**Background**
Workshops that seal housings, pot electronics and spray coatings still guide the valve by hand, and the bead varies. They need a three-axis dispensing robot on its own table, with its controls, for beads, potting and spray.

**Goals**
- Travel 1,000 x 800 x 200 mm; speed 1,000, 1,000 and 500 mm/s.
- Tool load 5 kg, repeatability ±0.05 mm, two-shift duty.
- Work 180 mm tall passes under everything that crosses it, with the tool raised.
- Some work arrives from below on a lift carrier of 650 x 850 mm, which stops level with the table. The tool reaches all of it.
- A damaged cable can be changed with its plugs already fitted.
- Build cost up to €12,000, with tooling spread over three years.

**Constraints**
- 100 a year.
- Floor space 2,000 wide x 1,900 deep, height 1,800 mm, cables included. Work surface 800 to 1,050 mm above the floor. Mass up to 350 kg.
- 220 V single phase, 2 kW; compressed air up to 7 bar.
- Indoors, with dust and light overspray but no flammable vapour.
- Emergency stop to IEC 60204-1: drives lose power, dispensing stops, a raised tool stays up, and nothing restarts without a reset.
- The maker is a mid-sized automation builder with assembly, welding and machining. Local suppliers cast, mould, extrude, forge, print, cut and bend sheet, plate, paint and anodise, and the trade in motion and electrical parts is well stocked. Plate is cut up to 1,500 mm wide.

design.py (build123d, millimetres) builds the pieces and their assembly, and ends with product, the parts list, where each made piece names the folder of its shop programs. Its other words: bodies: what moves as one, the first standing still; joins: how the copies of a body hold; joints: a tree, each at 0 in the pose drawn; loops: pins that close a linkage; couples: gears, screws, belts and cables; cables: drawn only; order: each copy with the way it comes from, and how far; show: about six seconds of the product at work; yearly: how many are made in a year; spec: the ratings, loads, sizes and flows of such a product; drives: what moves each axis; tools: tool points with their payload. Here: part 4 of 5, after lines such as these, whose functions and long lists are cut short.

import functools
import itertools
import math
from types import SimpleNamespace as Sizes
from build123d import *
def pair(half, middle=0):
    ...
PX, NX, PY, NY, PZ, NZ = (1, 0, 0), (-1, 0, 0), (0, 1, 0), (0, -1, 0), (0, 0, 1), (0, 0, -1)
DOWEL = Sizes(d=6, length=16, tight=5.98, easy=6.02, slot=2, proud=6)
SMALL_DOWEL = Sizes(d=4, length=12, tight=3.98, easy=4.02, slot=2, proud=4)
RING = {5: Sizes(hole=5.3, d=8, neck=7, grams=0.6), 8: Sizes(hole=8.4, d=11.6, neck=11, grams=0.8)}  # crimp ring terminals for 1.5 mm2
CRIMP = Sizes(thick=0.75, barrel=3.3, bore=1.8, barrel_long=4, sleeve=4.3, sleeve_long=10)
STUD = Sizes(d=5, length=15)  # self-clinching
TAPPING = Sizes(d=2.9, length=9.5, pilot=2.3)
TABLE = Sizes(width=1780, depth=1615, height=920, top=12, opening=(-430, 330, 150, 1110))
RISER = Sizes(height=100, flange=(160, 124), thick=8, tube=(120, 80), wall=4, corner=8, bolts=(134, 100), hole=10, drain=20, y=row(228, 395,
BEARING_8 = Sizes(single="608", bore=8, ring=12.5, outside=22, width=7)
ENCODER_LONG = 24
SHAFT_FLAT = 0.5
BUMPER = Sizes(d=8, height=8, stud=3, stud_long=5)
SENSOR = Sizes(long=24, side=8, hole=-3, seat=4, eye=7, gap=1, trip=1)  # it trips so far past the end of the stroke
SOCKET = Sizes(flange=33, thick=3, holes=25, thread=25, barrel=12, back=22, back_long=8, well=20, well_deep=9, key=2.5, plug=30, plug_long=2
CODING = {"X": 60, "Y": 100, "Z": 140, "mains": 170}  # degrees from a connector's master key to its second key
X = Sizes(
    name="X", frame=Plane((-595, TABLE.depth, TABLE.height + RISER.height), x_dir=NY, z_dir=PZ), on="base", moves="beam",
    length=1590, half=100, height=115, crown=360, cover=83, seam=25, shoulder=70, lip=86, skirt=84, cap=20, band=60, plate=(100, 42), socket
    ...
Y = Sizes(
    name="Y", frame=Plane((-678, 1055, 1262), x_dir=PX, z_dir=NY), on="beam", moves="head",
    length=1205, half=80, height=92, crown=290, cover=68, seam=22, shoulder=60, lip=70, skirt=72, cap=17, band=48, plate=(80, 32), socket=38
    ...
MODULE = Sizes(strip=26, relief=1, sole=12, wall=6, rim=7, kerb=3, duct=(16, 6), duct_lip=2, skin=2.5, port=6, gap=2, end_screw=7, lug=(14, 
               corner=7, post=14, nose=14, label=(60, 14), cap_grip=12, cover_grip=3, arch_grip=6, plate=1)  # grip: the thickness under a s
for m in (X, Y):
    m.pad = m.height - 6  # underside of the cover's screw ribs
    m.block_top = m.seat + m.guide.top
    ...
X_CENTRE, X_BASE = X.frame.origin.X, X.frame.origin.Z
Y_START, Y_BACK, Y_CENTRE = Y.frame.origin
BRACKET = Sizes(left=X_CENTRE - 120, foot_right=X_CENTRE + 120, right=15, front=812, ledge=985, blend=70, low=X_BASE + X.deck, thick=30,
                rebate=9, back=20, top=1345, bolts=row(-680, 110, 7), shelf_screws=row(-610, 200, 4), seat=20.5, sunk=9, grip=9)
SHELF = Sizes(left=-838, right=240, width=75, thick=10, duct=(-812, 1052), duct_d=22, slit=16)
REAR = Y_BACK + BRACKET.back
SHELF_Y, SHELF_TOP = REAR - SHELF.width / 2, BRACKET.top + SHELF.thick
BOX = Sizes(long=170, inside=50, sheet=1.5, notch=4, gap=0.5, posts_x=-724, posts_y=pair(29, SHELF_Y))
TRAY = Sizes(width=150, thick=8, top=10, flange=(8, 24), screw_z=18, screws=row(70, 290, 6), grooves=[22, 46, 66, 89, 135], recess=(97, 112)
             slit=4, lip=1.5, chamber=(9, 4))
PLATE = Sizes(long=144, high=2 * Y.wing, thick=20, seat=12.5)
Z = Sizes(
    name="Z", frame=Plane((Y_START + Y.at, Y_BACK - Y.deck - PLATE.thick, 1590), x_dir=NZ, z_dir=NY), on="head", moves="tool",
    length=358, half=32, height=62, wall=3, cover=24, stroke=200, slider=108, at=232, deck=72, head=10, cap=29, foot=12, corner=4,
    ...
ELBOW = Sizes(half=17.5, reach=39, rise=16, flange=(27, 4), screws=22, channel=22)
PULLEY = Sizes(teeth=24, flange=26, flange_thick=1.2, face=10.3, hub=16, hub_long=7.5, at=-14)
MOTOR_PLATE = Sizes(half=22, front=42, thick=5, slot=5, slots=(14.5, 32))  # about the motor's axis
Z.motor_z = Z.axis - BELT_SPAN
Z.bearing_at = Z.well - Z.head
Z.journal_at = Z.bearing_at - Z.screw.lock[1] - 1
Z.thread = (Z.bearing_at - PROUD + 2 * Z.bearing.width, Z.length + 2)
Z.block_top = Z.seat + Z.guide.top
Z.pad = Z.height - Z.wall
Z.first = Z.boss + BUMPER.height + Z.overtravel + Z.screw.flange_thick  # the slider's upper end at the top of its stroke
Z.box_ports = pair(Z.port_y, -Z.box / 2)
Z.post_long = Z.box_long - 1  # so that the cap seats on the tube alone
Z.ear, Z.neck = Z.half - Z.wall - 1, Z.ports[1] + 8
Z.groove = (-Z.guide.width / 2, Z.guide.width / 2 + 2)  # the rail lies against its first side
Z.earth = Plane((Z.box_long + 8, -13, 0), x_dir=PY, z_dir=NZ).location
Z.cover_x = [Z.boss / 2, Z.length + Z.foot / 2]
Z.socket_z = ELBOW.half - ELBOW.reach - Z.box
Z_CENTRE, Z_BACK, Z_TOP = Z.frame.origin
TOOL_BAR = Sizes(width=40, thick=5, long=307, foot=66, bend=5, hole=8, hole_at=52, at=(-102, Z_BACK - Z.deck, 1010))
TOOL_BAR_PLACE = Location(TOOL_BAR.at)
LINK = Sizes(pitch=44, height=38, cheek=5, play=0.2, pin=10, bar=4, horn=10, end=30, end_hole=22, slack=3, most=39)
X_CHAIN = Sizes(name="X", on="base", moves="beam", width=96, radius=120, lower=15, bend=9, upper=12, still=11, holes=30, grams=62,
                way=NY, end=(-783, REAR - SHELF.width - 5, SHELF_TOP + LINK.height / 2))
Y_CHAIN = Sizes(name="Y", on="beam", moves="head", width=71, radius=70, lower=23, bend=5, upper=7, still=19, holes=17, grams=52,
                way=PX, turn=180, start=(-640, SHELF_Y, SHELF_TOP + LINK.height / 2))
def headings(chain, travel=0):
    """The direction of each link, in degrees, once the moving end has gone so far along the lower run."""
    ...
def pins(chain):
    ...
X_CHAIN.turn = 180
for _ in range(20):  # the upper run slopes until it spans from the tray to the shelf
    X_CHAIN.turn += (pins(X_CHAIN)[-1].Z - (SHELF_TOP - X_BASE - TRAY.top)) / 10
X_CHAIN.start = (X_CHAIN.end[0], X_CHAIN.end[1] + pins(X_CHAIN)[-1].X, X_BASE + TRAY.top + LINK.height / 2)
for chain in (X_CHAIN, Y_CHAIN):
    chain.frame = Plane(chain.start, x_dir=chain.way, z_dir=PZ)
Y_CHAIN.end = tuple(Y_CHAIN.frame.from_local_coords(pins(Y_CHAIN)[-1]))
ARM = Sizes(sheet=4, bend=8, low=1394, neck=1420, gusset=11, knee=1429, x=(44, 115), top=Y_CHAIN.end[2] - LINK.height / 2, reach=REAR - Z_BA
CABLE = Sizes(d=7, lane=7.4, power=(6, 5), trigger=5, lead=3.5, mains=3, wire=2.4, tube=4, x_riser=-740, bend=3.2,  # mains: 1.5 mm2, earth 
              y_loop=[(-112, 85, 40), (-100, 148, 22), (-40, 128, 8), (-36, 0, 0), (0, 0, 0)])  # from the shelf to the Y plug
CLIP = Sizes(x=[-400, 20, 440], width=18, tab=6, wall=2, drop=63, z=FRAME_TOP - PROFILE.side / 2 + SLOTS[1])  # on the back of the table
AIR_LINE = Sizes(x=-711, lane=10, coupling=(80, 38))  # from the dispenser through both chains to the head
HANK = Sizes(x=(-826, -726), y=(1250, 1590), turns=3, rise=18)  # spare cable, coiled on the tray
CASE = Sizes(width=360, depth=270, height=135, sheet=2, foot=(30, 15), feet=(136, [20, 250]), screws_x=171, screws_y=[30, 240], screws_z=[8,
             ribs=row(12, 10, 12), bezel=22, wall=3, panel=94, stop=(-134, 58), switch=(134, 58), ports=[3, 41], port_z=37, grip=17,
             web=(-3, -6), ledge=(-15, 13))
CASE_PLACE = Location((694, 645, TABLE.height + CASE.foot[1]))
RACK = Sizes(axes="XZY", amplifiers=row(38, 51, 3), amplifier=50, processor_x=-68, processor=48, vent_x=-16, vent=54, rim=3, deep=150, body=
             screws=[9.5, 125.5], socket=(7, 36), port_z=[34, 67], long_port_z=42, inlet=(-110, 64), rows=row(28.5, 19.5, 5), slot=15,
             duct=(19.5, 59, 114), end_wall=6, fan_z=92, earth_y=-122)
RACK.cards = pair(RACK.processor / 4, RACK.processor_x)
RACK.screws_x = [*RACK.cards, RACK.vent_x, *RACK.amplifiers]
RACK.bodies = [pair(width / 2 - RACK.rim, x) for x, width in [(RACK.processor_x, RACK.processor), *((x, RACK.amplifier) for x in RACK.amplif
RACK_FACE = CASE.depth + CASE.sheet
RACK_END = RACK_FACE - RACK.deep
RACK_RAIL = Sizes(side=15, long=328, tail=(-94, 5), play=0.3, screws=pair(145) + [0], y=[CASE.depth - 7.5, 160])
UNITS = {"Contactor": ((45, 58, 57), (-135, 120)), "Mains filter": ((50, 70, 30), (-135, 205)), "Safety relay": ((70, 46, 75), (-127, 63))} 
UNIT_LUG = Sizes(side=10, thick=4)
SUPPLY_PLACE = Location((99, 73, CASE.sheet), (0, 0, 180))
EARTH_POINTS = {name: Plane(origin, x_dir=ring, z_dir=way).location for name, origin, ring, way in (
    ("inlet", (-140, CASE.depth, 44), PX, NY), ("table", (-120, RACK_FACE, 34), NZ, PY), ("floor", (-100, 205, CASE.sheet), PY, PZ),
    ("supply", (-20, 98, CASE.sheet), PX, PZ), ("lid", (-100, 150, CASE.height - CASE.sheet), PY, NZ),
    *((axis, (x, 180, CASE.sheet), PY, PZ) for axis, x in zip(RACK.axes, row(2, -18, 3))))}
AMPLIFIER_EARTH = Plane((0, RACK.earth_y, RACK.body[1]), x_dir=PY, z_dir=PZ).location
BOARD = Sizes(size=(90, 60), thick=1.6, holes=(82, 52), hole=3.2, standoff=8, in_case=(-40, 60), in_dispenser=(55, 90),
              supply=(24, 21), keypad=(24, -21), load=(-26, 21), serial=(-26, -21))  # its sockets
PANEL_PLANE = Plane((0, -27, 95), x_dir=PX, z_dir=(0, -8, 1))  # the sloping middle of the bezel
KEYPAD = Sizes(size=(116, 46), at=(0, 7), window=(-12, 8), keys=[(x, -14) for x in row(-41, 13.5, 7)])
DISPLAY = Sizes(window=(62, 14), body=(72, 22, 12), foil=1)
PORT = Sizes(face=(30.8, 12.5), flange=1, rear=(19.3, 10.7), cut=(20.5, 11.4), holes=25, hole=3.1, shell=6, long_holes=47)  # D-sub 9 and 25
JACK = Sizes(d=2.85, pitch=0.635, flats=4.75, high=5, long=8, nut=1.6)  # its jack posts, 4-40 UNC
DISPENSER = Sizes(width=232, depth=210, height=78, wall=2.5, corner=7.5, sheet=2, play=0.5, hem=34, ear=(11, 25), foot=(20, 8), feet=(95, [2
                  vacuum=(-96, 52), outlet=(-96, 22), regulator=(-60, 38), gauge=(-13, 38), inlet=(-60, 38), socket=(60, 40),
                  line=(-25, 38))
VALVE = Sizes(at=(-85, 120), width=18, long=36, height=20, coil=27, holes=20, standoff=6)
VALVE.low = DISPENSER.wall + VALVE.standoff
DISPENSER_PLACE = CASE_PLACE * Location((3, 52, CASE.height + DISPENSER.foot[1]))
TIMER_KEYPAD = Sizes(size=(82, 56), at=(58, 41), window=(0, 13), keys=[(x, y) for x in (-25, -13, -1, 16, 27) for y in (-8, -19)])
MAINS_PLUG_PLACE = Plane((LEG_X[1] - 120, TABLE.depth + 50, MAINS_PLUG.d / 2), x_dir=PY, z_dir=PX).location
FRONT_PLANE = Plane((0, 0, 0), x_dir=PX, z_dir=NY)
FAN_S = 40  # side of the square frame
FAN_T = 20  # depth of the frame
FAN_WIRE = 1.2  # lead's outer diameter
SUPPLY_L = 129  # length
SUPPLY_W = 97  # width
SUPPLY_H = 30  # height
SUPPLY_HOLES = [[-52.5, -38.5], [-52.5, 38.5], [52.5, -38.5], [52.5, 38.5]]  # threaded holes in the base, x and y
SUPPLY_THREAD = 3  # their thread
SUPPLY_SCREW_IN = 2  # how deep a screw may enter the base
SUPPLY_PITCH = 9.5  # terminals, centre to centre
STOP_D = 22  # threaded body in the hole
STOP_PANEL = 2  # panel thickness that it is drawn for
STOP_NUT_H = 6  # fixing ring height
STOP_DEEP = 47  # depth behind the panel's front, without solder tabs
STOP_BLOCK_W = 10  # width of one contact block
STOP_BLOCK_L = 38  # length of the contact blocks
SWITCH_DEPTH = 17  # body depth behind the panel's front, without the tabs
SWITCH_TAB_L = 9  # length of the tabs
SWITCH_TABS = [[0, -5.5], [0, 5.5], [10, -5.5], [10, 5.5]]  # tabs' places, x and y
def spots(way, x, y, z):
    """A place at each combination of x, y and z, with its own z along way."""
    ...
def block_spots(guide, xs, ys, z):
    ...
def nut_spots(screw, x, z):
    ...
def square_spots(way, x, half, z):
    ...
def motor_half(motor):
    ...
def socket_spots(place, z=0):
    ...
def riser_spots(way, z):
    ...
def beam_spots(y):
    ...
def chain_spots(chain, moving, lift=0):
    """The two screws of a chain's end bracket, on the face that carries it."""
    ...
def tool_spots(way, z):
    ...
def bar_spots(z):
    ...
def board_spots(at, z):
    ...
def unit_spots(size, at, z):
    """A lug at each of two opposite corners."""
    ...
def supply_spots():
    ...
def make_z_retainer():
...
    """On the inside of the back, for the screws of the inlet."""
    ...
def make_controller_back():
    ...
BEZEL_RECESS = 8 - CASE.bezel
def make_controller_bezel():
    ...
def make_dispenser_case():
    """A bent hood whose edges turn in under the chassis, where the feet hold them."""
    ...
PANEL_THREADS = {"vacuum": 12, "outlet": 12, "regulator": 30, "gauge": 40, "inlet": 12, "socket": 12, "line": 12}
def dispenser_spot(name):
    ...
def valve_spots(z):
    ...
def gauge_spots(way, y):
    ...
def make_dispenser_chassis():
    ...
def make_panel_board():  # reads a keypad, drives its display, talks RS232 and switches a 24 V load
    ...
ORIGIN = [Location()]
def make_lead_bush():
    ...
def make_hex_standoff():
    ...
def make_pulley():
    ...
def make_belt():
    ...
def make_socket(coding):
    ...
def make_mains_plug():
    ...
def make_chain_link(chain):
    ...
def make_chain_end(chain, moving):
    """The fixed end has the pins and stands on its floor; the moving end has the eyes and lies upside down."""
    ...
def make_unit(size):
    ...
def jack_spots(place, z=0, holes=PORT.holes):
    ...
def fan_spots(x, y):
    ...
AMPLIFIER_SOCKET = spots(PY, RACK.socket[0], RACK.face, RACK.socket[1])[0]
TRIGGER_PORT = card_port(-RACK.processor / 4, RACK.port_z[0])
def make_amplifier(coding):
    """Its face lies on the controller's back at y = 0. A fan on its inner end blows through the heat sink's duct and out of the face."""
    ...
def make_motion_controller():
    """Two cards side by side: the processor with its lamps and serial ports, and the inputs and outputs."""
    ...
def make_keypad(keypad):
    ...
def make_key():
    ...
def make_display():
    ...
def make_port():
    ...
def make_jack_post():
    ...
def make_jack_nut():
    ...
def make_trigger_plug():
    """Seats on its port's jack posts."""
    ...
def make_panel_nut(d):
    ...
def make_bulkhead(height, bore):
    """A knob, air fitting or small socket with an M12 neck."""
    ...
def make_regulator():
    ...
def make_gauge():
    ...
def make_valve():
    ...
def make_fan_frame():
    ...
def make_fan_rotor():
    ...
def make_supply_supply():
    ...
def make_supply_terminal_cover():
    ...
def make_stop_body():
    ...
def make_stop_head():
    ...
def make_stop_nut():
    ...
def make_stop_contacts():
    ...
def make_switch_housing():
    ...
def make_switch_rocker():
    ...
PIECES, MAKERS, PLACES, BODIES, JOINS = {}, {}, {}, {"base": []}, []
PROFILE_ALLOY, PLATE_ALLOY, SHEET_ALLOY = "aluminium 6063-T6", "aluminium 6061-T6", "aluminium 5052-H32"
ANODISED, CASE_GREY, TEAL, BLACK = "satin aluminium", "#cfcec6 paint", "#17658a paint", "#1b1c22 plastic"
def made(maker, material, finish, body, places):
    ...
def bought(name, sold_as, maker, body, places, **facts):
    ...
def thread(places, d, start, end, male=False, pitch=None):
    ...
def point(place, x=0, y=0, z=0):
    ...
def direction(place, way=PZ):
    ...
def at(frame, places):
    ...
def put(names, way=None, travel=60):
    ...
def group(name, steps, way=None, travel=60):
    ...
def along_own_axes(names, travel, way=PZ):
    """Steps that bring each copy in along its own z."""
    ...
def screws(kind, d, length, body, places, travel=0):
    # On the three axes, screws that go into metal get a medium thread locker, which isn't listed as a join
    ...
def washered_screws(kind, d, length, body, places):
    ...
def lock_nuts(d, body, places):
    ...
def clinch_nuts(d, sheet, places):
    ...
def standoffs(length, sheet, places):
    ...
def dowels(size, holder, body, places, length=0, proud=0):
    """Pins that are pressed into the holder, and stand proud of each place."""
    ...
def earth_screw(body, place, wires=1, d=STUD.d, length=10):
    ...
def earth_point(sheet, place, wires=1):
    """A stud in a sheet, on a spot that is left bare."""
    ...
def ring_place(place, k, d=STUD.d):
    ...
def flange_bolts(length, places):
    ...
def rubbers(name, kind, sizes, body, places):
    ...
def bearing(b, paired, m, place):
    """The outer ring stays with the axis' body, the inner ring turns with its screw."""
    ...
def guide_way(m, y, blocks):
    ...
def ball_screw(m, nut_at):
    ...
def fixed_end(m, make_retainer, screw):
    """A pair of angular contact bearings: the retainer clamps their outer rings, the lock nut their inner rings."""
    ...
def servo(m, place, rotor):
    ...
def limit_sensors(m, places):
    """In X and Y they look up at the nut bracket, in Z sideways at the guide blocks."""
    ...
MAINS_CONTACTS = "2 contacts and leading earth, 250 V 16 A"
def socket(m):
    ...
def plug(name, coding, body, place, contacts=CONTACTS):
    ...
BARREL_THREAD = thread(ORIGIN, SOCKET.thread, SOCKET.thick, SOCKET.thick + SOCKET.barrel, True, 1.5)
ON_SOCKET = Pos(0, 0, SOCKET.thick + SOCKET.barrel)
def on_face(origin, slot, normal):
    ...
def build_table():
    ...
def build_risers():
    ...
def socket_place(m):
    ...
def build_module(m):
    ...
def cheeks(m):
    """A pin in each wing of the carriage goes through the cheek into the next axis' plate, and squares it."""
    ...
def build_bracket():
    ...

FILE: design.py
def build_z():
    frame, s, bolts = Z.frame.location, Z.screw, motor_half(Z.motor)

    def cap_screws(d, length, places, body="head"):
        return screws("Cap screw", d, length, body, at(frame, places))

    def bumper(way, x):
        return rubbers("Z bumper", "urethane bumper", tuple(vars(BUMPER).values()), "head", at(frame, spots(way, x, Z.bumper_y, Z.axis)))

    screw, nut = ball_screw(Z, Z.at)
    mesh = Rot(0, 0, 180 / PULLEY.teeth)  # the belt has an odd number of teeth
    hubs = at(frame, spots(NX, PULLEY.at, 0, [Z.axis, Z.motor_z]))
    hubs[1] *= mesh
    flange = at(frame, spots(NX, -Z.head, 0, Z.motor_z))
    motor, shaft = servo(Z, flange, "Z rotor")
    PLACES["Z motor shaft"][0] *= mesh
    pulleys = [name for hub, body in zip(hubs, ("Z screw", "Z rotor")) for name in
               bought("Timing pulley", "timing pulley HTD 3M, 24 teeth, 9 mm belt, bore 8", (make_pulley,), body, hub, material="aluminium 6061", finish="aluminium", grams=14,
                      threads=thread(spots(PX, 0, 0, PULLEY.hub_long / 2), 4, s.end / 2, PULLEY.hub / 2))]
    belt = bought("Timing belt", "timing belt round-tooth 3 mm, 9 wide, endless, 225 long, 75 teeth", (make_belt,), "head",
                  hubs[0] * Location((0, 0, PULLEY.hub_long + PULLEY.flange_thick + PULLEY.face / 2), (0, 0, 90)), material="rubber", finish="black rubber", grams=4, flexible=True)
    floating = bearing(BEARING_8, False, Z, at(frame, spots(PX, Z.thread[1], 0, Z.axis)))
    bushes = bought("Lead bush", f"push-in nylon cable bush with collar, for hole {Z.duct}", (make_lead_bush,), "head",
                    at(frame, spots(PZ, Z.duct_x, pair(Z.duct_y), Z.ledge[1])), material="PA6", finish="white plastic")
    JOINS.extend([[floating[1], screw, "press"], *([bush, "Z body-1", "press"] for bush in bushes)])
    drive = [
        *put([screw, nut]),
        *put(made(make_z_slider, PLATE_ALLOY, ANODISED, "tool", frame * Pos(Z.at, 0, 0)), NZ, 160),
        *cap_screws(s.bolt, 16, nut_spots(s, Z.at - s.flange_thick, Z.axis), "tool"),
        *put(floating, NZ, 20),
        *put(made(make_z_head, PLATE_ALLOY, "black anodised aluminium", "head", frame), PZ),
        *bumper(PX, Z.boss),
        *fixed_end(Z, make_z_retainer, 3),
        *group("Z motor", [*put(made(make_z_motor_plate, "mild steel S235", "blackened steel", "head", flange)), *put([motor, shaft], NZ),
                           *cap_screws(Z.motor.bolt, 12, square_spots(PX, Z.motor.flange - Z.head, bolts, Z.motor_z))], PZ, Z.motor.long + 10),
        *washered_screws("Cap screw", 4, 12, "head", at(frame, motor_plate_spots(MOTOR_PLATE.thick))),
        *group("Z belt drive", [*put(pulleys), {"put": belt, "in_place": "wound"}], PZ),  # the endless belt is looped over both pulleys
        *(step for hub, body in zip(hubs, ("Z screw", "Z rotor")) for step in screws("Set screw", 4, 4, body, at(hub, spots(PX, s.end / 2 - SHAFT_FLAT + 4, 0, PULLEY.hub_long / 2))))]
    return [
        *put(made(make_z_body, PROFILE_ALLOY, ANODISED, "head", frame)),
        *dowels(SMALL_DOWEL, "Z body-1", "head", [frame * p for way, x in ((NX, 0), (PX, Z.length)) for p in spots(way, x, pair(Z.end_dowels), Z.ports[0])]),
        *guide_way(Z, 0, [Z.at + x for x in Z.block_x]),
        *limit_sensors(Z, [frame * on_face((x, y, Z.ledge[1]), (way, 0, 0), PZ) for x, y, way in Z.sensors]),
        *group("Z drive", drive, PZ, Z.length + 30),
        *cap_screws(3, 30, block_spots(Z.guide, [Z.at + x for x in Z.block_x], [0], SLIDER_SEAT), "tool"),
        *put(made(make_z_box_post, PLATE_ALLOY, "aluminium", "head", at(frame, spots(PX, 0, pair(Z.port_y), Z.box_ports))), NZ),
        *cap_screws(3, 12, spots(NX, -Z.grip, pair(Z.port_y), Z.ports + Z.box_ports)),
        *put(made(make_z_motor_box, PROFILE_ALLOY, ANODISED, "head", frame), NZ, Z.length + 30),
        *put(bushes, NY, 80),
        *group("Z foot", [*put(made(make_z_foot, PLATE_ALLOY, "black anodised aluminium", "head", frame * Pos(Z.length, 0, 0))), *bumper(NX, Z.length)], NZ),
        *cap_screws(3, 12, spots(PX, Z.length + Z.grip, pair(Z.port_y), Z.ports)),
        *put(made(make_z_cover, SHEET_ALLOY, ANODISED, "head", frame), NZ, Z.length + 30),
        *screws("Button screw", 3, 8, "head", at(frame, spots(PZ, Z.cover_x, pair(Z.cover_holes), Z.height))),
        *put(made(make_belt_cap, "PA12", "#33343c plastic", "head", frame * Pos(-Z.head, 0, 0)), PZ),
        *cap_screws(3, 30, spots(NX, -Z.cap_grip - Z.head, pair(Z.cap_y), Z.cap_z)),
        *earth_screw("head", frame * Z.earth),
        *put(made(make_z_motor_cap, "PA12", BLACK, "head", frame * Pos(Z.box_long, 0, 0)), PY, 80),
        *cap_screws(3, 20, spots(PX, Z.box_long + Z.box_grip, pair(Z.port_y), Z.box_ports)),
        *put(made(make_z_cable_elbow, "PA12", BLACK, "head", frame * Pos(Z.box_long, 0, 0)), PY),
        *screws("Tapping screw", TAPPING.d, TAPPING.length, "head", at(frame * Pos(Z.box_long, 0, 0), elbow_spots(ELBOW.flange[1]))),
        *socket(Z),
        *put(made(make_tool_plate, PLATE_ALLOY, "brushed aluminium", "tool", frame * Pos(Z.at, 0, Z.deck)), NY),
        *cap_screws(4, 16, at(Pos(Z.at, 0, 0), tool_spots(NZ, Z.height + 1)), "tool"),
        *dowels(DOWEL, "Z body-1", "head", at(frame, spots(NZ, Z.dowels_x, -Z.mount_y, 0))),
        *put(made(make_carriage_plate, PLATE_ALLOY, ANODISED, "head", Y.frame.location * Pos(Y.at, 0, Y.deck)), PY),
        *cap_screws(5, 20, spots(NZ, Z.mount_x, pair(Z.mount_y), -PLATE.thick / 2)),
        *put(made(make_chain_bracket, "structural steel S355", "#4a6488 paint", "head", ARM_PLACE), PY, 150),
        *screws("Button screw", 4, 12, "head", at(frame, spots(NZ, Z.bracket_x, pair(Z.mount_y), -ARM.sheet)))]


def link_places(chain):
    return [chain.frame.location * Location(pin, (0, -turn, 0)) for pin, turn in zip(pins(chain), [*headings(chain), 180])]


def link_body(chain, k):
    # The first links are hinged like the rest, but never leave their tray and are counted with it
    return chain.on if k < chain.still else f"{chain.name} chain link {k + 1}"


def build_chain(chain, end_screw):
    *places, last = link_places(chain)
    sold_as = f"cable chain with snap-open lids, pitch {LINK.pitch}, {chain.width} x {LINK.height}, bend radius {chain.radius}"
    facts = {"material": "PA6-GF30", "finish": "#202127 plastic", "grams": chain.grams}
    steps = [*put(bought(f"{chain.name} chain fixed end", sold_as, (make_chain_end, chain, False), chain.on, places[0], **facts), PZ, 20),
             *screws("Button screw", 5, 12, chain.on, chain_spots(chain, False, LINK.bar)),
             *put(bought(f"{chain.name} chain moving end", sold_as, (make_chain_end, chain, True), chain.moves, last, **facts), PZ, 20),
             *screws("Button screw", 5, end_screw, chain.moves, chain_spots(chain, True, LINK.bar))]
    for k, place in enumerate(places):  # the cheeks of each link are sprung over the pins of the one before
        steps.append({"put": bought(f"{chain.name} chain link", sold_as, (make_chain_link, chain), link_body(chain, k), place, **facts), "in_place": "opened"})
    return steps


def build_cable_way():
    posts = spots(PZ, BOX.posts_x, BOX.posts_y, SHELF_TOP)
    return [*put(made(make_chain_shelf, PROFILE_ALLOY, ANODISED, "beam", SHELF_PLACE), PY, 100),
            *screws("Countersunk screw", 5, 20, "beam", spots(PZ, BRACKET.shelf_screws, REAR - BRACKET.back / 2, SHELF_TOP)),
            *build_chain(X_CHAIN, 12), *build_chain(Y_CHAIN, 16),
            *lock_nuts(5, "head", [p * Rot(180, 0, 0) for p in chain_spots(Y_CHAIN, True, -ARM.sheet)]),
            *panel_unit(*AIR_COUPLING, ARM_PLACE * Pos(*AIR_LINE.coupling), 12, -ARM.sheet - 4, BLACK, 15, "head"),
            *put(bought("Box standoff", f"hexagon standoff M4 x {BOX.inside}, male-female, 7 across flats, brass", (make_hex_standoff,), "beam", posts, material="brass", finish="brass",
                        threads=thread(ORIGIN, 4, 0, -8, male=True) + thread(ORIGIN, 4, BOX.inside, BOX.inside - 10)), PZ, 20),
            *put(made(make_junction_box, "steel DC01", "#18233a paint", "beam", BOX_PLACE), PZ),
            *screws("Button screw", 4, 10, "beam", at(Pos(0, 0, BOX.inside + BOX.sheet), posts))]


def operator_panel(name, keypad, place, finish, carrier):
    sold_as = f"self-adhesive membrane keypad, {len(keypad.keys)} keys, with 16 x 2 LCD, I2C, 5 V"
    place = place * Pos(*keypad.at)
    (foil,) = bought(f"{name} keypad", sold_as, (make_keypad, keypad), "base", place, material="PET", finish=finish)
    JOINS.append([foil, carrier, "glue"])
    return put([foil, *bought(f"{name} display", sold_as, (make_display,), "base", place * Pos(*keypad.window), material="PC", finish="#8d9a86 plastic", grams=30),
                *bought(f"{name} key", sold_as, (make_key,), "base", [place * Pos(*key, DISPLAY.foil) for key in keypad.keys], material="PET", finish="#e4e6ea plastic")], direction(place), 30)


AIR_COUPLING = ("Air coupling", "bulkhead push-in pneumatic fitting, self-closing, 4 mm tube, 10 bar", (make_bulkhead, 11, CABLE.tube))


def panel_unit(name, sold_as, maker, place, d, nut_at, finish, grams, body="base"):
    """A unit whose threaded neck goes through a panel, and its nut on the other side."""
    way = PZ if nut_at < 0 else NZ  # knobs, needles, seals and metal insides are drawn as one with the plastic body
    unit = bought(name, sold_as, maker, body, place, material="PA6", finish=finish, grams=grams, threads=thread(ORIGIN, d, *((0, -10) if nut_at < 0 else (-2, 6)), True, 1))
    nut = bought(f"Panel nut M{d}", f"panel nut M{d} x 1", (make_panel_nut, d), body, place * Pos(0, 0, nut_at), material="brass", finish="black steel", threads=thread(ORIGIN, d, 0, 4, pitch=1))
    return [*along_own_axes(unit, 40, way), *along_own_axes(nut, 36, tuple(-v for v in way))]


def panel_board(frame, middle, low, sheet):
    return [*standoffs(BOARD.standoff, sheet, at(frame, board_spots(middle, low))),
            *put(made(make_panel_board, "FR4", "green", "base", frame * Pos(*middle, low + BOARD.standoff)), PZ),
            *screws("Button screw", 3, 8, "base", at(frame, board_spots(middle, low + BOARD.standoff + BOARD.thick)))]


AMPLIFIERS = dict(zip(RACK.axes, at(CASE_PLACE, spots(PZ, RACK.amplifiers, RACK_FACE, 0))))
RACK_PLUGS = {axis: place * AMPLIFIER_SOCKET * Pos(0, 0, SOCKET.barrel) for axis, place in AMPLIFIERS.items()}
PROCESSOR_PLACE = CASE_PLACE * Pos(RACK.processor_x, RACK_FACE, 0)
INLET_PLACE = CASE_PLACE * spots(PY, RACK.inlet[0], CASE.depth + CASE.sheet, RACK.inlet[1])[0]


def build_controller():
    frame, back = CASE_PLACE, RACK_FACE
    ratings = {"Contactor": ("contactor, 3 poles and mirror contact, 230 V 18 A, coil 24 V 3 W with suppressor diode", "PA6", "grey plastic", 200),
               "Safety relay": ("safety relay, two channels, monitored reset and feedback loop, 3 forcibly guided contacts 6 A, 24 V 2 W", "PA6", "#e3c11b plastic", 240),
               "Mains filter": ("mains filter with slow fuses in both lines, 250 V 10 A", "steel", "zinc steel", 180)}

    def unit(sold_as, place, *parts):
        return [bought(name, sold_as, (maker,), "base", place, material=material, finish=finish, grams=grams, threads=threads)[0] for name, maker, material, finish, grams, *threads in parts]

    def earth(sheet, name, wires=1):
        return earth_point(sheet, frame * EARTH_POINTS[name], wires)

    def button_screws(d, length, places):
        return screws("Button screw", d, length, "base", at(frame, places))

    def amplifier(m):  # its insulated terminals, like those of the filter and the motion controller, are drawn as one with the steel case
        place = AMPLIFIERS[m.name]
        threads = [*thread([AMPLIFIER_SOCKET], SOCKET.thread, 0, SOCKET.barrel, True, 1.5), *thread(fan_spots(0, -RACK.deep), 3, 0, -RACK.end_wall),
                   *thread([AMPLIFIER_EARTH], STUD.d, 0, RACK.duct[2] - RACK.body[1])]
        module = bought(f"{m.name} amplifier", f"AC servo amplifier module, 220 V, {m.motor.amps:g} A, {3 * m.motor.amps:g} A peak, 24 V control supply, safe torque off, dynamic brake, "
                        f"braking resistor, socket keyed at {CODING[m.name]} degrees", (make_amplifier, m.name), "base", place, material="steel", finish=CASE_GREY, grams=1400, threads=threads)
        fan = unit("axial fan 40 x 40 x 20, 24 V 0.15 A, 25 m3/h, 300 Pa", place * spots(NY, 0, -RACK.deep, RACK.fan_z)[0],
                   ("Fan frame", make_fan_frame, "pbt, glass-filled", "black plastic", 20), ("Fan rotor", make_fan_rotor, "pbt, glass-filled, on a steel ring magnet", "dark grey plastic", 15))
        return group(f"{m.name} drive module", [*put(module), *put(fan, NY, 20), *screws("Cap screw", 3, 25, "base", at(place, fan_spots(0, -RACK.deep - FAN_T)))], PY, RACK.deep + 40)

    def rails(places):
        return made(make_rack_rail, PLATE_ALLOY, "aluminium", "base", at(frame, places))

    (floor,) = made(make_controller_floor, SHEET_ALLOY, CASE_GREY, "base", frame)
    (bezel,) = made(make_controller_bezel, "PA12", "#cfcec6 plastic", "base", frame)
    stop, switch, *ports = (frame * spots(NY, x, BEZEL_RECESS, z)[0] for x, z in (CASE.stop, CASE.switch, *((x, CASE.port_z) for x in CASE.ports)))
    (panel,) = made(make_controller_back, SHEET_ALLOY, CASE_GREY, "base", frame * BACK_PLACE)
    (lid,) = made(make_controller_lid, SHEET_ALLOY, CASE_GREY, "base", frame * LID_PLACE)
    rocker = unit("lit rocker switch 31 x 25, cut-out 28.5 x 22, 2-pole, 16 A, 230 V", switch,
                  ("Mains switch housing", make_switch_housing, "pa66", "black plastic", 11.2), ("Mains switch rocker", make_switch_rocker, "pc", "red plastic", 3.8))
    *button, ring, contacts = unit(
        "emergency stop button 22 mm, 30 mm head, twist release, 2 NC", stop,
        ("Emergency stop body", make_stop_body, "pa6", "black plastic", 14, *thread(ORIGIN, STOP_D, -13, -0.5, True, 1.5)), ("Emergency stop head", make_stop_head, "pa6", "red plastic", 9),
        ("Emergency stop nut", make_stop_nut, "pa6", "grey plastic", 4, *thread(ORIGIN, STOP_D, -STOP_PANEL - STOP_NUT_H, -STOP_PANEL, pitch=1.5)),
        ("Emergency stop contacts", make_stop_contacts, "pa6", "grey plastic", 28))
    supply = unit("enclosed power supply 24 V 108 W, 4.5 A, 129 x 97 x 30", frame * SUPPLY_PLACE,
                  ("Power supply", make_supply_supply, "aluminium", "aluminium", 340, *thread([Pos(*hole) for hole in SUPPLY_HOLES], SUPPLY_THREAD, 0, SUPPLY_SCREW_IN)),
                  ("Power supply terminal cover", make_supply_terminal_cover, "pc", "clear", 1.5))
    JOINS.append([rocker[0], bezel, "snap"])
    front = [*put([bezel]), *put(rocker, NY, 30),
             *operator_panel("Controller", KEYPAD, frame * PANEL_PLANE.location, "#43434e plastic", bezel),
             *put(button, NY, 20), *put([ring], PY, 20), *put([contacts], PY, 20),
             *put(bought("Pendant port", "D-sub panel socket, 9 pins", (make_port,), "base", ports, material="steel", finish="#2b2b2e plastic", grams=8), NY, 20),
             *put(bought("Jack post", "D-sub jack post 4-40 UNC, male-female", (make_jack_post,), "base", [p for port in ports for p in jack_spots(port, PORT.flange)], material="brass",
                         finish="nickel", threads=thread(ORIGIN, JACK.d, 0, -JACK.long, True, JACK.pitch)), NY, 12),
             *put(bought("Jack nut", "small hexagon nut 4-40 UNC", (make_jack_nut,), "base", [p * Rot(180, 0, 30) for port in ports for p in jack_spots(port, -CASE.wall)], material="brass",
                         finish="nickel", threads=thread(ORIGIN, JACK.d, 0, JACK.nut, pitch=JACK.pitch)), PY, 12)]
    rear = [*put([panel]), *clinch_nuts(3, panel, at(frame * BACK_PLACE, back_nut_spots())), *earth(panel, "inlet", 2), *earth(panel, "table"),
            *put(bought("Mains inlet", f"circular connector, plastic flange socket, keyed at {CODING['mains']} degrees, {MAINS_CONTACTS}", (make_socket, "mains"), "base", INLET_PLACE,
                        material="PA6", finish=BLACK, grams=20, threads=BARREL_THREAD), PY, 20),
            *screws("Button screw", 3, 8, "base", socket_spots(INLET_PLACE, SOCKET.thick))]
    steps = [*put([floor]), *clinch_nuts(4, floor, at(frame, spots(PZ, pair(CASE.feet[0]), CASE.feet[1], CASE.sheet))),
             *clinch_nuts(4, floor, [frame * p * Rot(180, 0, 0) for size, middle in UNITS.values() for p in unit_spots(size, middle, 0)]),
             *earth(floor, "floor", 2), *(step for name in ("supply", *RACK.axes) for step in earth(floor, name)), *panel_board(frame, BOARD.in_case, 0, floor),
             *put(supply, PZ), *washered_screws("Button screw", SUPPLY_THREAD, CASE.sheet + SUPPLY_SCREW_IN, "base", at(frame, supply_spots()))]
    for name, (size, middle) in UNITS.items():
        sold_as, material, finish, grams = ratings[name]
        steps += [*put(bought(name, sold_as, (make_unit, size), "base", frame * Pos(*middle, CASE.sheet), material=material, finish=finish, grams=grams), PZ),
                  *screws("Cap screw", 4, 10, "base", at(frame, unit_spots(size, middle, CASE.sheet + UNIT_LUG.thick)))]
    sides = [frame * Location((x, CASE.depth / 2, 0), (0, 0, turn)) for x, turn in zip(pair(CASE.width / 2), (180, 0))]
    return [*steps, *put(made(make_controller_side, PROFILE_ALLOY, ANODISED, "base", sides), PZ),
            *put(rails(spots(PZ, 0, RACK_RAIL.y, CASE.sheet)), PZ),
            *button_screws(4, 8, spots(NZ, pair(CASE.screws_x), CASE.screws_y, 0) + spots(NZ, RACK_RAIL.screws, RACK_RAIL.y, 0)),
            *group("controller back", rear, PY), *button_screws(4, 10, spots(PY, pair(CASE.screws_x), back, CASE.screws_z)),
            *put(rails(spots(NZ, 0, RACK_RAIL.y[0], CASE.height - CASE.sheet)), PZ),
            *put(made(make_vent_panel, SHEET_ALLOY, CASE_GREY, "base", frame * Pos(RACK.vent_x, back, 0)), PY),
            *button_screws(3, 10, spots(PY, RACK.vent_x, back + RACK.face, RACK.screws)),
            *(step for m in (X, Y, Z) for step in amplifier(m)),
            *put(bought("Motion controller", "32-bit motion controller module, 3 axes, 24 V, isolated I/O, RS232", (make_motion_controller,), "base", PROCESSOR_PLACE, material="steel",
                        finish=CASE_GREY, grams=700, threads=thread(jack_spots(TRIGGER_PORT), JACK.d, 0, JACK.high, pitch=JACK.pitch)), PY, RACK.deep + 10),
            *button_screws(3, 10, spots(PY, RACK.cards + RACK.amplifiers, back + RACK.face, RACK.screws)),
            *(step for place in AMPLIFIERS.values() for step in earth_screw("base", place * AMPLIFIER_EARTH)),
            *group("controller front", front, NY), *screws("Cap screw", 4, 25, "base", at(frame, spots(NY, pair(CASE.screws_x), -CASE.grip, CASE.screws_z))),
            *group("controller lid", [*put([lid]), *earth(lid, "lid")], PZ),
            *button_screws(4, 8, spots(PZ, pair(CASE.screws_x), CASE.screws_y, CASE.height) + spots(PZ, RACK_RAIL.screws, RACK_RAIL.y[0], CASE.height)),
            *rubbers("Controller foot", "rubber foot", (*CASE.foot, 4, 6), "base", at(frame, spots(NZ, pair(CASE.feet[0]), CASE.feet[1], 0)))]


def build_dispenser():
    frame, floor, behind = DISPENSER_PLACE, DISPENSER.wall + DISPENSER.sheet, -DISPENSER.sheet - 4
    (chassis,) = made(make_dispenser_chassis, "steel DC01", TEAL, "base", frame)
    steps = [*put([chassis]), *clinch_nuts(4, chassis, at(frame, spots(PZ, pair(DISPENSER.feet[0]), DISPENSER.feet[1], floor))),
             *clinch_nuts(3, chassis, at(frame, gauge_spots(PY, DISPENSER.sheet))), *standoffs(VALVE.standoff, chassis, at(frame, valve_spots(DISPENSER.wall)))]
    for key, name, sold_as, maker, nut_at, finish, grams in (
            ("gauge", "Dispense pressure gauge", "panel pressure gauge with M40 threaded case, 0 to 7 bar", (make_gauge,), behind, "#e6e6ea plastic", 70),
            ("vacuum", "Vacuum control", "vacuum ejector with needle valve and knob", (make_bulkhead, 16, 0), behind, BLACK, 35),
            *((key, *AIR_COUPLING, behind, BLACK, 15) for key in ("outlet", "inlet", "line")),
            ("socket", "Dispenser trigger socket", "keyed bulkhead signal connector with its plug, M12 neck, 4 contacts, 30 V 2 A", (make_bulkhead, 14, 0), behind, BLACK, 15),
            ("regulator", "Air regulator", "panel air regulator, 0 to 7 bar, with 4 mm push-in ports", (make_regulator,), 0, "#38363a plastic", 160)):
        steps += panel_unit(name, sold_as, maker, frame * dispenser_spot(key)[0], PANEL_THREADS[key], nut_at, finish, grams)
    return [*steps, *screws("Button screw", 3, 8, "base", at(frame, gauge_spots(NY, -1))),
            *panel_board(frame, BOARD.in_dispenser, DISPENSER.wall, chassis),
            *operator_panel("Timer", TIMER_KEYPAD, frame * FRONT_PLANE.location, "#17658a plastic", chassis),
            *put(bought("Solenoid valve", "pneumatic solenoid valve 3/2 with 4 mm push-in ports, the outlet doubled, 24 V DC 2 W, closed at rest", (make_valve,), "base",
                        frame * Pos(*VALVE.at, VALVE.low), material="aluminium", finish="aluminium", grams=60), PZ),
            *screws("Cap screw", 3, 25, "base", at(frame, valve_spots(VALVE.low + VALVE.height))),
            *put(made(make_dispenser_case, SHEET_ALLOY, TEAL, "base", frame), PY, DISPENSER.depth + 30),
            *rubbers("Dispenser foot", "rubber foot", (*DISPENSER.foot, 4, 8), "base", at(frame, spots(NZ, pair(DISPENSER.feet[0]), DISPENSER.feet[1], 0)))]


ORDER = [
    *build_table(),
    *group("X module", [*build_module(X), *build_risers()], PZ),
    *flange_bolts(30, riser_spots(PZ, TABLE.height + RISER.thick)),
    *put(made(make_chain_tray, PROFILE_ALLOY, ANODISED, "base", TRAY_PLACE), NX),
    *screws("Button screw", 5, 16, "base", at(TRAY_PLACE, spots(NY, TRAY.screws, -TRAY.flange[0], TRAY.screw_z))),
    *cheeks(X),
    *group("bracket", build_bracket(), PZ),
    *screws("Cap screw", X.wing_screw, 65, "beam", wing_spots(X, BRACKET.seat)),
    *group("Y module", build_module(Y), NY),
    *screws("Cap screw", 8, 20, "beam", beam_spots(Y_BACK + BRACKET.grip)),
    *cheeks(Y),
    *group("Z module", build_z(), NY, 200),
    *screws("Cap screw", Y.wing_screw, 45, "head", wing_spots(Y, PLATE.seat)),
    *put(made(make_tool_bar, "mild steel S235", "#5e4640 paint", "tool", TOOL_BAR_PLACE), NX),
    *screws("Button screw", 5, 12, "tool", bar_spots(Z.deck - TOOL_BAR.thick)),
    *build_cable_way(),
    *group("robot controller", build_controller(), PZ),
    *group("dispense controller", build_dispenser(), PZ),
    *(step for m in (X, Y, Z) for body, place in ((m.on, socket_place(m) * ON_SOCKET), ("base", RACK_PLUGS[m.name])) for step in plug(f"{m.name} cable plug", m.name, body, place)),
    *plug("Mains connector", "mains", "base", INLET_PLACE * ON_SOCKET, MAINS_CONTACTS),
    *put(bought("Trigger plug", "D-sub cable plug, 9 pins, with hood and lock screws, 30 V 5 A", (make_trigger_plug,), "base", PROCESSOR_PLACE * TRIGGER_PORT, material="PA6",
                finish="grey plastic", grams=20, threads=thread(jack_spots(Location()), JACK.d, 1.5, JACK.high, True, JACK.pitch)), PY, 20),
    *put(bought("Mains plug", "moulded mains plug with earth, CEE 7/7, 250 V 16 A, on cord 3 x 1.5", (make_mains_plug,), "base", MAINS_PLUG_PLACE, material="PVC", finish="#b9babd plastic"), PY),
]
JOINS += [[f"{foot} foot-{k}", ground, "rests"] for foot, ground in (("Controller", "Right table top-1"), ("Dispenser", "Controller lid-1")) for k in (1, 2, 3, 4)]

# ================================================================ motion
JOINTS, COUPLES, DRIVES, LOOPS = [], [], [], []
for m, axis, speed in ((X, PY, 1000), (Y, PX, 1000), (Z, PZ, 500)):
    sense, spindle = round(m.frame.x_dir.dot(Vector(axis))), f"{m.name} screw"
    thrust = 2000 * math.pi * m.motor.torque * 0.9 / m.screw.lead
    JOINTS += [{"name": m.name, "type": "slide", "on": m.on, "moves": m.moves, "at": point(m.frame.location, m.at, 0, m.axis), "axis": axis,
                "range": sorted(sense * (m.first + end - m.at) for end in (0, m.stroke))},
               {"name": spindle, "type": "hinge", "on": m.on, "moves": spindle, "at": point(m.frame.location, m.thread[0], 0, m.axis), "axis": axis}]
    COUPLES.append({"follows": spindle, "drive": m.name, "ratio": -360 / m.screw.lead, "between": [f"{m.name} ball screw-1", f"{m.name} ball nut-1"], "unit": True})
    DRIVES.append({"joint": m.name, "by": [f"{m.name} servo motor-1", f"{m.name} motor shaft-1"], "rated": int(thrust), "peak": int(3 * thrust), "speed": speed, "brake": m is Z})
JOINTS.append({"name": "Z rotor", "type": "hinge", "on": "head", "moves": "Z rotor", "at": point(Z.frame.location, 0, 0, Z.motor_z), "axis": PZ})
COUPLES.append({"follows": "Z rotor", "drive": "Z screw", "between": ["Timing pulley-2", "Timing pulley-1"], "belt": "Timing belt-1"})

def bends(chain, travel=0):
    """How far each moving link is turned against the one before it."""
    angles = headings(chain, travel)
    return {link_body(chain, k): angles[k] - angles[k - 1] for k in range(chain.still, len(angles))}


for chain in (X_CHAIN, Y_CHAIN):
    places, axis = link_places(chain), direction(chain.frame.location, NY)
    for k, (body, bend) in enumerate(bends(chain).items(), chain.still):
        JOINTS.append({"name": body, "type": "hinge", "on": link_body(chain, k - 1), "moves": body, "at": point(places[k]), "axis": axis,
                       "range": [-bend - (LINK.slack if k > chain.still else 0), LINK.most - bend], "limp": True})
    LOOPS.append({"between": [body, chain.moves], "at": point(places[-1]), "axis": axis})


def rolled(chain, start, end):
    """The chain's hinges after a stride. Those that stay in the loop throughout, and the last, find their own angle."""
    before, after, drawn = bends(chain, start), bends(chain, end), bends(chain)
    free = [name for name in after if min(before[name], after[name]) > 0.9 * max(after.values())]
    return {name: round(after[name] - drawn[name], 3) for name in list(after)[:-1] if name not in free}


def traverse(start, end, seconds):
    """A straight move, counted in strides of two links, in each of which a chain rolls on by one."""
    count, stride = max(abs(b - a) for a, b in zip(start, end)), 2 * LINK.pitch
    way = [[stride * (a + (b - a) * k / count) for a, b in zip(start, end)] for k in range(count + 1)]
    return [{"move": {"X": b[0], "Y": b[1], **rolled(X_CHAIN, -a[0], -b[0]), **rolled(Y_CHAIN, a[1], b[1])}, "seconds": seconds, "steady": True} for a, b in zip(way, way[1:])]


def lift(place, height):
    x, y = (2 * LINK.pitch * k for k in place)
    return [{"move": {"Z": height, **rolled(X_CHAIN, -x, -x), **rolled(Y_CHAIN, y, y)}, "seconds": 0.5}]


BEAD = [(-1, -2), (-7, -2), (-7, 4), (-1, 4), (-1, -2)]
SHOW = [*lift((0, 0), 150), *traverse((0, 0), (0, -1), 0.14), *traverse((0, -1), BEAD[0], 0.14), *lift(BEAD[0], 0),
        *(step for a, b in zip(BEAD, BEAD[1:]) for step in traverse(a, b, 0.17)), *lift(BEAD[0], 150)]


# ================================================================ wiring
MAINS, DIRECT, SIGNAL, EARTH, AIR = ["#6b4423 plastic", "#2457b3 plastic"], ["#c0281e plastic", "black plastic"], ["grey plastic"], ["#6fae2b plastic"], ["#5fb4e0 plastic"]


def route(body, d, corners, frame=Location()):
    """Points and directions along straight runs from corner to corner, with each corner rounded."""
    corners = [Vector(c) for c in corners]
    ways = [(b - a).normalized() for a, b in zip(corners, corners[1:])]
    points = [(corners[0], ways[0])]
    for corner, before, after in zip(corners[1:], ways, ways[1:]):
        reach = CABLE.bend * d * math.tan(math.radians(before.get_angle(after) / 2))
        points += [(corner - before * reach, before), (corner + after * reach, after)]
    return [[body, point(frame, *p), direction(frame, way)] for p, way in [*points, (corners[-1], ways[-1])]]


def cable(d, through, finish="black rubber"):
    return {"d": d, "finish": finish, "through": through}


def in_plug(place, x=0):
    return Vector(point(place, 0, 0, SOCKET.plug_long - SOCKET.clamp)) + (x, 0, 0)


def in_ring(place, k, reach, d=STUD.d):
    """Where a wire's insulation ends in a ring terminal, and the point so far behind the sleeve."""
    return [Vector(point(ring_place(place, k, d), RING[d].neck + x, 0, CRIMP.barrel / 2)) for x in (CRIMP.barrel_long, CRIMP.sleeve_long + reach)]


def in_chain(chain, lane):
    return [[link_body(chain, k), point(place, LINK.pitch / 2, lane), direction(place, PX)] for k, place in enumerate(link_places(chain)[:-1])]


def over_the_table(start, end_z, behind=25):
    """From a plug on the controller, back across the table and down behind it."""
    lying = TABLE.height + CABLE.lane / 2
    return [start, start + (0, 60, 0), (start.X, start.Y + 150, lying), (start.X, TABLE.depth + behind, lying), (start.X, TABLE.depth + behind, end_z)]


def along_the_back(start, lane):
    """On through the clips behind the table, in a lane counted from the top."""
    y, z = TABLE.depth + 4, CLIP.z - 14 - lane * CABLE.lane
    return [*over_the_table(start, z), (CLIP.x[-1] + 20, y, z), (CLIP.x[0] - 60, y, z)], z


def axis_cable(m, lane, second):
    """The motor cable of an axis, or beside it the signal cable."""
    side = (second - 0.5) * CABLE.lane
    base, rail_z = along_the_back(in_plug(RACK_PLUGS[m.name], side), 2 * lane + second)
    end = in_plug(socket_place(m) * ON_SOCKET)
    if m is X:
        end -= (side, 0, 0)
        y = end.Y + 40 - side
        return cable(CABLE.d, route("base", CABLE.d, [*base, (CABLE.x_riser, y, rail_z), (CABLE.x_riser, y, end.Z), (end.X, y, end.Z), end]))
    out = CABLE.lane * (m is Y)
    (left, right), (front, rear) = ((low - out, high + out) for low, high in (HANK.x, HANK.y))
    low, behind = X_BASE + TRAY.top + CABLE.lane + side, TABLE.depth + 40 + side
    coil = [(x, y, low + HANK.rise * (HANK.turns - (k + 1) / 4)) for k, (x, y) in enumerate([(left, front), (right, front), (right, rear), (left, rear)] * HANK.turns)]
    x, (_, start_y, start_z), top = (SHELF.duct[0] if m is Y else X_CHAIN.start[0]) + side, X_CHAIN.start, X_CHAIN.end[2]
    base += [(left, behind, rail_z), (left, behind, low + HANK.rise * HANK.turns), *coil, (left, front, low), (x, start_y + 40, start_z), (x, start_y + 10, start_z)]
    through = route("base", CABLE.d, base) + in_chain(X_CHAIN, x - X_CHAIN.start[0])
    mouth = (x, X_CHAIN.end[1] + 10, top)
    if m is Y:
        loop = [end + corner + (0, 0, side) for corner in CABLE.y_loop]
        return cable(CABLE.d, through + route("beam", CABLE.d, [mouth, (x, SHELF.duct[1], top), (x, SHELF.duct[1], BRACKET.top - 20 + side), *loop]))
    y, (chain_x, _, chain_z), crest = SHELF_Y - side, Y_CHAIN.end, Z_TOP - 5
    through += route("beam", CABLE.d, [mouth, (x, y, top), (Y_CHAIN.start[0] - 10, y, top)]) + in_chain(Y_CHAIN, -side)
    arch = [(chain_x - 10, y, chain_z), (chain_x - 40, y, chain_z), (end.X + 15, y, crest), (end.X - 32, y, crest), (end.X - 32, y, crest - 50), end + (0, -side, 35), end - (0, side, 0)]
    return cable(CABLE.d, through + route("head", CABLE.d, arch))


def air_line():  # beside the Z cables, to the coupling at which the user's dispensing valve plugs in
    start = Vector(point(DISPENSER_PLACE * dispenser_spot("line")[0], 0, 0, 11))
    (_, _, *base), rail_z = along_the_back(start - (20, 0, 0), 5.8)
    (x, start_y, start_z), top, lying = Vector(X_CHAIN.start) + (AIR_LINE.lane, 0, 0), X_CHAIN.end[2], X_BASE + TRAY.top + CABLE.tube / 2
    base = [start, start + (0, 60, 0), *base, (AIR_LINE.x, TABLE.depth + 12, rail_z), (AIR_LINE.x, TABLE.depth + 12, lying), (AIR_LINE.x, HANK.y[0] - 20, lying),
            (x, start_y + 40, start_z), (x, start_y + 10, start_z)]
    y, (chain_x, _, chain_z), end = SHELF_Y - AIR_LINE.lane, Y_CHAIN.end, Vector(point(ARM_PLACE, *AIR_LINE.coupling, 11))
    head = [(chain_x - 10, y, chain_z), (chain_x - 55, y, chain_z), (chain_x - 55, end.Y + 20, end.Z + 14), end + (0, 0, 14), end]
    return cable(CABLE.tube, route("base", CABLE.tube, base) + in_chain(X_CHAIN, AIR_LINE.lane)
                 + route("beam", CABLE.tube, [(x, X_CHAIN.end[1] + 10, top), (x, y, top), (Y_CHAIN.start[0] - 10, y, top)])
                 + in_chain(Y_CHAIN, -AIR_LINE.lane) + route("head", CABLE.tube, head), "black plastic")


# The leads of motors, encoders and sensors end in crimp contacts, which pass the bushes and snap into the socket's insert; they aren't drawn
def module_leads(m):  # from the socket to the encoder, the motor and the limit sensors
    back, encoder, beside, duct = SOCKET.back_long - m.cap, m.motor_at - m.motor.long, 0.43 * m.motor.side, m.floor - MODULE.duct[1] + 2
    leads = [(CABLE.lead, [(back, -3, m.socket + 4), (encoder, -3, m.socket + 4)]),
             (CABLE.power[0], [(back, 7, m.socket), (back + 10, 7, m.socket), (encoder - 3, beside, m.axis), (encoder + ENCODER_LONG, beside, m.axis)])]
    for x, y in zip(m.sensor_x, (2, -2)):
        tail = Vector(x - SENSOR.long / 2, MODULE.sensors, m.floor + SENSOR.side / 2)
        leads.append((CABLE.wire, [(back, y, m.socket - 7), (back + 8, y, m.socket - 7), (12, y, duct), (tail.X - 37, y, duct), (tail.X - 25, y, tail.Z), tail - (7, 0, 0), tail]))
    earth = [*in_ring(m.earth, 0, 6), (back + 11, -6.5, m.socket - 2), (back, -6.5, m.socket - 2)]
    return [*(cable(d, route(m.on, d, corners, m.frame.location)) for d, corners in leads), cable(CABLE.mains, route(m.on, CABLE.mains, earth, m.frame.location), *EARTH)]


def z_leads():
    back, x, rear = Z.box_long - ELBOW.rise + SOCKET.back_long, Z.box_long + 10, Z.motor_z - 0.43 * Z.motor.side

    def from_socket(y, z):
        return [(back, y, Z.socket_z + z), (x, y, Z.socket_z + z)]

    leads = [(CABLE.lead, [*from_socket(-2, 0), (x, -2, Z.motor_z), (Z.motor.long - Z.head, -2, Z.motor_z)]),
             (CABLE.power[1], [*from_socket(3, -6), (x, 3, rear), (Z.motor.long - Z.head - ENCODER_LONG, 3, rear)])]
    for at_x, y, way in Z.sensors:
        duct_x, duct_y, high = Z.duct_x - 0.7 * way, way * Z.duct_y, Z.ledge[1] + SENSOR.side / 2
        leads.append((CABLE.wire, [*from_socket(8.5 * way, 0), (x, 8.5 * way, -48), (duct_x, duct_y, -18), (duct_x, duct_y, high), (at_x - way * SENSOR.long / 2, y, high)]))
    ring, corner = in_ring(Z.earth, 0, 11)
    earth = [*from_socket(-5.5, 0), (x, -5.5, -40), (corner.X, corner.Y, -18), corner, ring]
    return [*(cable(d, route("head", d, corners, Z.frame.location)) for d, corners in leads), cable(CABLE.mains, route("head", CABLE.mains, earth, Z.frame.location), *EARTH)]


def wires(frame, finishes, *corners, d=CABLE.wire):
    """One wire of each finish, side by side."""
    found = []
    for k, finish in enumerate(finishes):
        shifted = [Vector(c) + Vector(1, 1, 1) * 3 * k for c in corners]
        for end, near in ((0, 1), (-1, -2)):
            way = (shifted[near] - shifted[end]).normalized()
            shifted[end] -= way * way.dot(shifted[end] - Vector(corners[end]))
        found.append(cable(d, route("base", d, shifted, frame), finish))
    return found


def board_socket(middle, floor, socket, rise):
    """A socket of a panel board, and the point so far above it."""
    x, y, z = middle[0] + socket[0], middle[1] + socket[1], floor + BOARD.standoff + BOARD.thick
    return (x, y, z), (x, y, z + rise)


def terminal(name, x, end, height):
    """A screw terminal on the front (-1) or rear (1) step of a unit, and the point above it at that height."""
    (_, long, high), middle = UNITS[name]
    x, y = middle[0] + x, middle[1] + end * (long / 2 - 5)
    return (x, y, CASE.sheet + high - 12), (x, y, height)


def controller_wires():
    lay, processor, first = functools.partial(wires, CASE_PLACE), RACK.processor_x, RACK.amplifiers[0]
    earth, signal = functools.partial(lay, EARTH, d=CABLE.mains), functools.partial(lay, SIGNAL, d=CABLE.lead)
    board, neighbours = functools.partial(board_socket, BOARD.in_case, 0), list(zip(RACK.amplifiers, RACK.amplifiers[1:]))

    def from_behind(x, y, z, reach):
        return (x, y + reach, z), (x, y, z)

    def inlet(x, z, reach):
        return from_behind(RACK.inlet[0] + x, RACK_FACE - SOCKET.back_long, RACK.inlet[1] + z, -reach)

    def to_switch(start, tab, reach):
        """From a terminal forward under the lid, across the case, and down to a tab of the switch."""
        (x, z), (start_x, _, height) = SWITCH_TABS[tab], start[1]
        corner, end = from_behind(CASE.switch[0] + x, BEZEL_RECESS + SWITCH_DEPTH + SWITCH_TAB_L, CASE.switch[1] + z, reach)
        return [*start, (start_x, corner[1], height), (*corner[:2], height), corner, end]

    def stop(side, end, height):
        """The point at that height in line with the lower (-1) or upper (1) terminal of a contact block, and the terminal."""
        x, y = CASE.stop[0] + side * STOP_BLOCK_W / 2, BEZEL_RECESS + STOP_DEEP - 8
        return (x, y, height), (x, y, CASE.stop[1] + end * (STOP_BLOCK_L / 2 - 6))

    def stop_return(side):
        (screw, above), (below, end) = terminal("Safety relay", 20 - 3 * side, -1, 92), stop(side, -1, 24 + 3 * side)
        return [screw, above, (above[0], below[1], above[2]), (above[0], *below[1:]), below, end]

    def supply(number, reach, height=None):
        """Out of a terminal of the power supply (L, N, earth, two minus, two plus), and up to that height."""
        y = 3 - SUPPLY_W / 2 + (number + 0.5) * SUPPLY_PITCH
        screw, corner = (point(SUPPLY_PLACE, SUPPLY_L / 2 + x, y, SUPPLY_H - 11.5) for x in (-5.5, reach))
        return [screw, corner] + ([(*corner[:2], height)] if height else [])

    def ring(name, k, reach):
        return in_ring(EARTH_POINTS[name], k, reach)

    def module(x, z, reach=16):
        return from_behind(x, RACK_END, z, -reach)

    def amplifier_earth(k):
        (screw, turn), (stud, _) = in_ring(Pos(RACK.amplifiers[k], RACK_FACE, 0) * AMPLIFIER_EARTH, 0, 42 + 12 * k), ring(RACK.axes[k], 0, 0)
        return earth(screw, turn, (stud.X, turn.Y, turn.Z), (stud.X, turn.Y, stud.Z), stud)

    mains = [wire for k, finish in enumerate(MAINS) for corners in (
        [*terminal("Mains filter", 2 + 6 * k, 1, RACK.inlet[1] + 4 - 8 * k), *inlet(-5, 4 - 8 * k, 12)],
        to_switch(terminal("Mains filter", 12 + 6 * k, -1, 122), 3 - k, 24 + 6 * k),
        to_switch(terminal("Contactor", 7 + 9 * k, -1, 115), 1 - k, 12 + 6 * k),
        [*terminal("Contactor", 11.5 + 9 * k, -1, 70 - 4 * k), *supply(k, 138 - 8 * k, 70 - 4 * k)[::-1]],
        [*terminal("Contactor", 8 * k - 2, 1, 80 - 5 * k), (-100, 104, 80 - 5 * k), *module(first - 15, 64 - 6 * k, 24)],
        *([*module(a + 15, 64 - 6 * k)[::-1], *module(b - 15, 64 - 6 * k)] for a, b in neighbours)) for wire in lay([finish], *corners, d=CABLE.mains)]
    direct = [wire for k, (side, finish) in enumerate(zip((-1, 1), DIRECT)) for corners in (
        [*supply(5 - 2 * k, 12, 50 - 6 * k), *module(processor + 12, 50 - 6 * k, 24)],
        [*supply(6 - 2 * k, 12, 100), *terminal("Safety relay", 10 - 6 * k, -1, 100 + 4 * k)[::-1]],
        [*board((BOARD.supply[0] + 2 * side, BOARD.supply[1]), 22 + 4 * k), *module(processor + 6, 32 + 4 * k)],
        [*board((BOARD.load[0] + 1.5 * side, BOARD.load[1]), 74), *terminal("Safety relay", 28 + 4 * k, -1, 84)[::-1]],  # reset
        [*terminal("Safety relay", 5 * side - 7, -1, 92), *stop(side, 1, 92)], stop_return(side),
        *([*terminal("Safety relay", x + 4 * k - 13, 1, 84), *terminal("Contactor", x + 4 * k, -1, 84)[::-1]] for x in (-10, -2)))  # coil, mirror contact
        for wire in lay([finish], *corners)]
    # A fan's leads are drawn from the underside of its frame
    fans = [wire for x in RACK.amplifiers for side, finish in zip(pair(FAN_WIRE), DIRECT)
            for wire in lay([finish], (x + side, RACK_END - 8, RACK.fan_z - FAN_S / 2 + 0.2), *module(x + side, 62, 8), d=FAN_WIRE)]
    return [
        *mains, *direct, *fans,
        *earth(*ring("inlet", 0, 23), (-100, 238, 44), *inlet(5, 0, 26)),
        *earth(*ring("inlet", 1, 11), (-168, 247, 44), (-150, 247, 24), (-100, 247, 24), *ring("floor", 0, 12)[::-1]),
        *earth(*ring("floor", 1, 10), (-100, 178, 70), (-160, 215, 95), *ring("lid", 0, 34)[::-1]),  # with slack to lift the lid
        *earth(*supply(2, 10), *ring("supply", 0, 8)[::-1]),
        *(wire for k in range(3) for wire in amplifier_earth(k)),
        *signal(*module(processor + 18, 38, 12)[::-1], *module(first - 14, 44, 12)),
        *(wire for a, b in neighbours for wire in signal(*module(a + 14, 44)[::-1], *module(b - 14, 44))),
        *signal(*terminal("Safety relay", 20, 1, 90), *module(processor - 12, 90)),
        *signal(*board(BOARD.serial, 86), (-50, 70, 96), *module(processor + 12, 96)),
        *signal(*board(BOARD.keypad, 98), *from_behind(KEYPAD.window[0], -13, 108, 24)),
        *(wire for k, x in enumerate(CASE.ports) for wire in signal(*from_behind(x, BEZEL_RECESS + 11, CASE.port_z, 14 + 5 * k)[::-1], (-42 + 5 * k, 20 + 3 * k, 58 + 5 * k),
                                                                    (-42 + 5 * k, 75, 58 + 5 * k), *module(processor - 4, 58 + 5 * k)))]


def dispenser_lines():
    lay, air = functools.partial(wires, DISPENSER_PLACE), functools.partial(wires, DISPENSER_PLACE, AIR, d=CABLE.tube)
    board, (valve_x, valve_y), floor = functools.partial(board_socket, BOARD.in_dispenser, DISPENSER.wall), VALVE.at, VALVE.low

    def tail(name, deep, reach, x=0, z=0):
        (place,) = dispenser_spot(name)
        return [Vector(point(place, 0, 0, -depth)) + (x, 0, z) for depth in (deep + reach, deep)]

    def port(x, z, reach):
        return [(valve_x + x, valve_y - VALVE.long / 2 - y, floor + z) for y in (0, reach)]

    coil, display_x = valve_y + VALVE.long, TIMER_KEYPAD.at[0] + TIMER_KEYPAD.window[0]
    return [*lay(SIGNAL, *board(BOARD.supply, 28), *tail("socket", 24, 30), d=CABLE.lead),
            *lay(SIGNAL, *board(BOARD.keypad, 42), (display_x, 36, 54), (display_x, DISPLAY.body[2], 54), d=CABLE.lead),
            *lay(DIRECT, *board(BOARD.load, 42), (valve_x - 2, coil, 54), (valve_x - 2, coil, floor + 17)),
            *air(*(tail(name, deep, 0)[0] for name, deep in (("inlet", 24), ("regulator", 45)))),
            *air(*tail("regulator", 45, 20, x=12)[::-1], *tail("gauge", 32, 33)),
            *air(*port(5, 9, 16), *tail("regulator", 45, 16, x=-12, z=-12)),
            *air(*port(-4, 4, 20), *tail("outlet", 24, 24)),
            *air((valve_x + VALVE.width / 2, valve_y, floor + 9), (DISPENSER.line[0], valve_y, floor + 9), *tail("line", 24, 24)),
            *air(*port(-4, 14, 14), *tail("vacuum", 24, 24)),  # the valve's exhaust, at which the ejector draws the last drop back
            *air((DISPENSER.regulator[0] - 20, 18, 33), (DISPENSER.vacuum[0], 18, 33), (DISPENSER.vacuum[0], 18, DISPENSER.vacuum[1] - 5))]
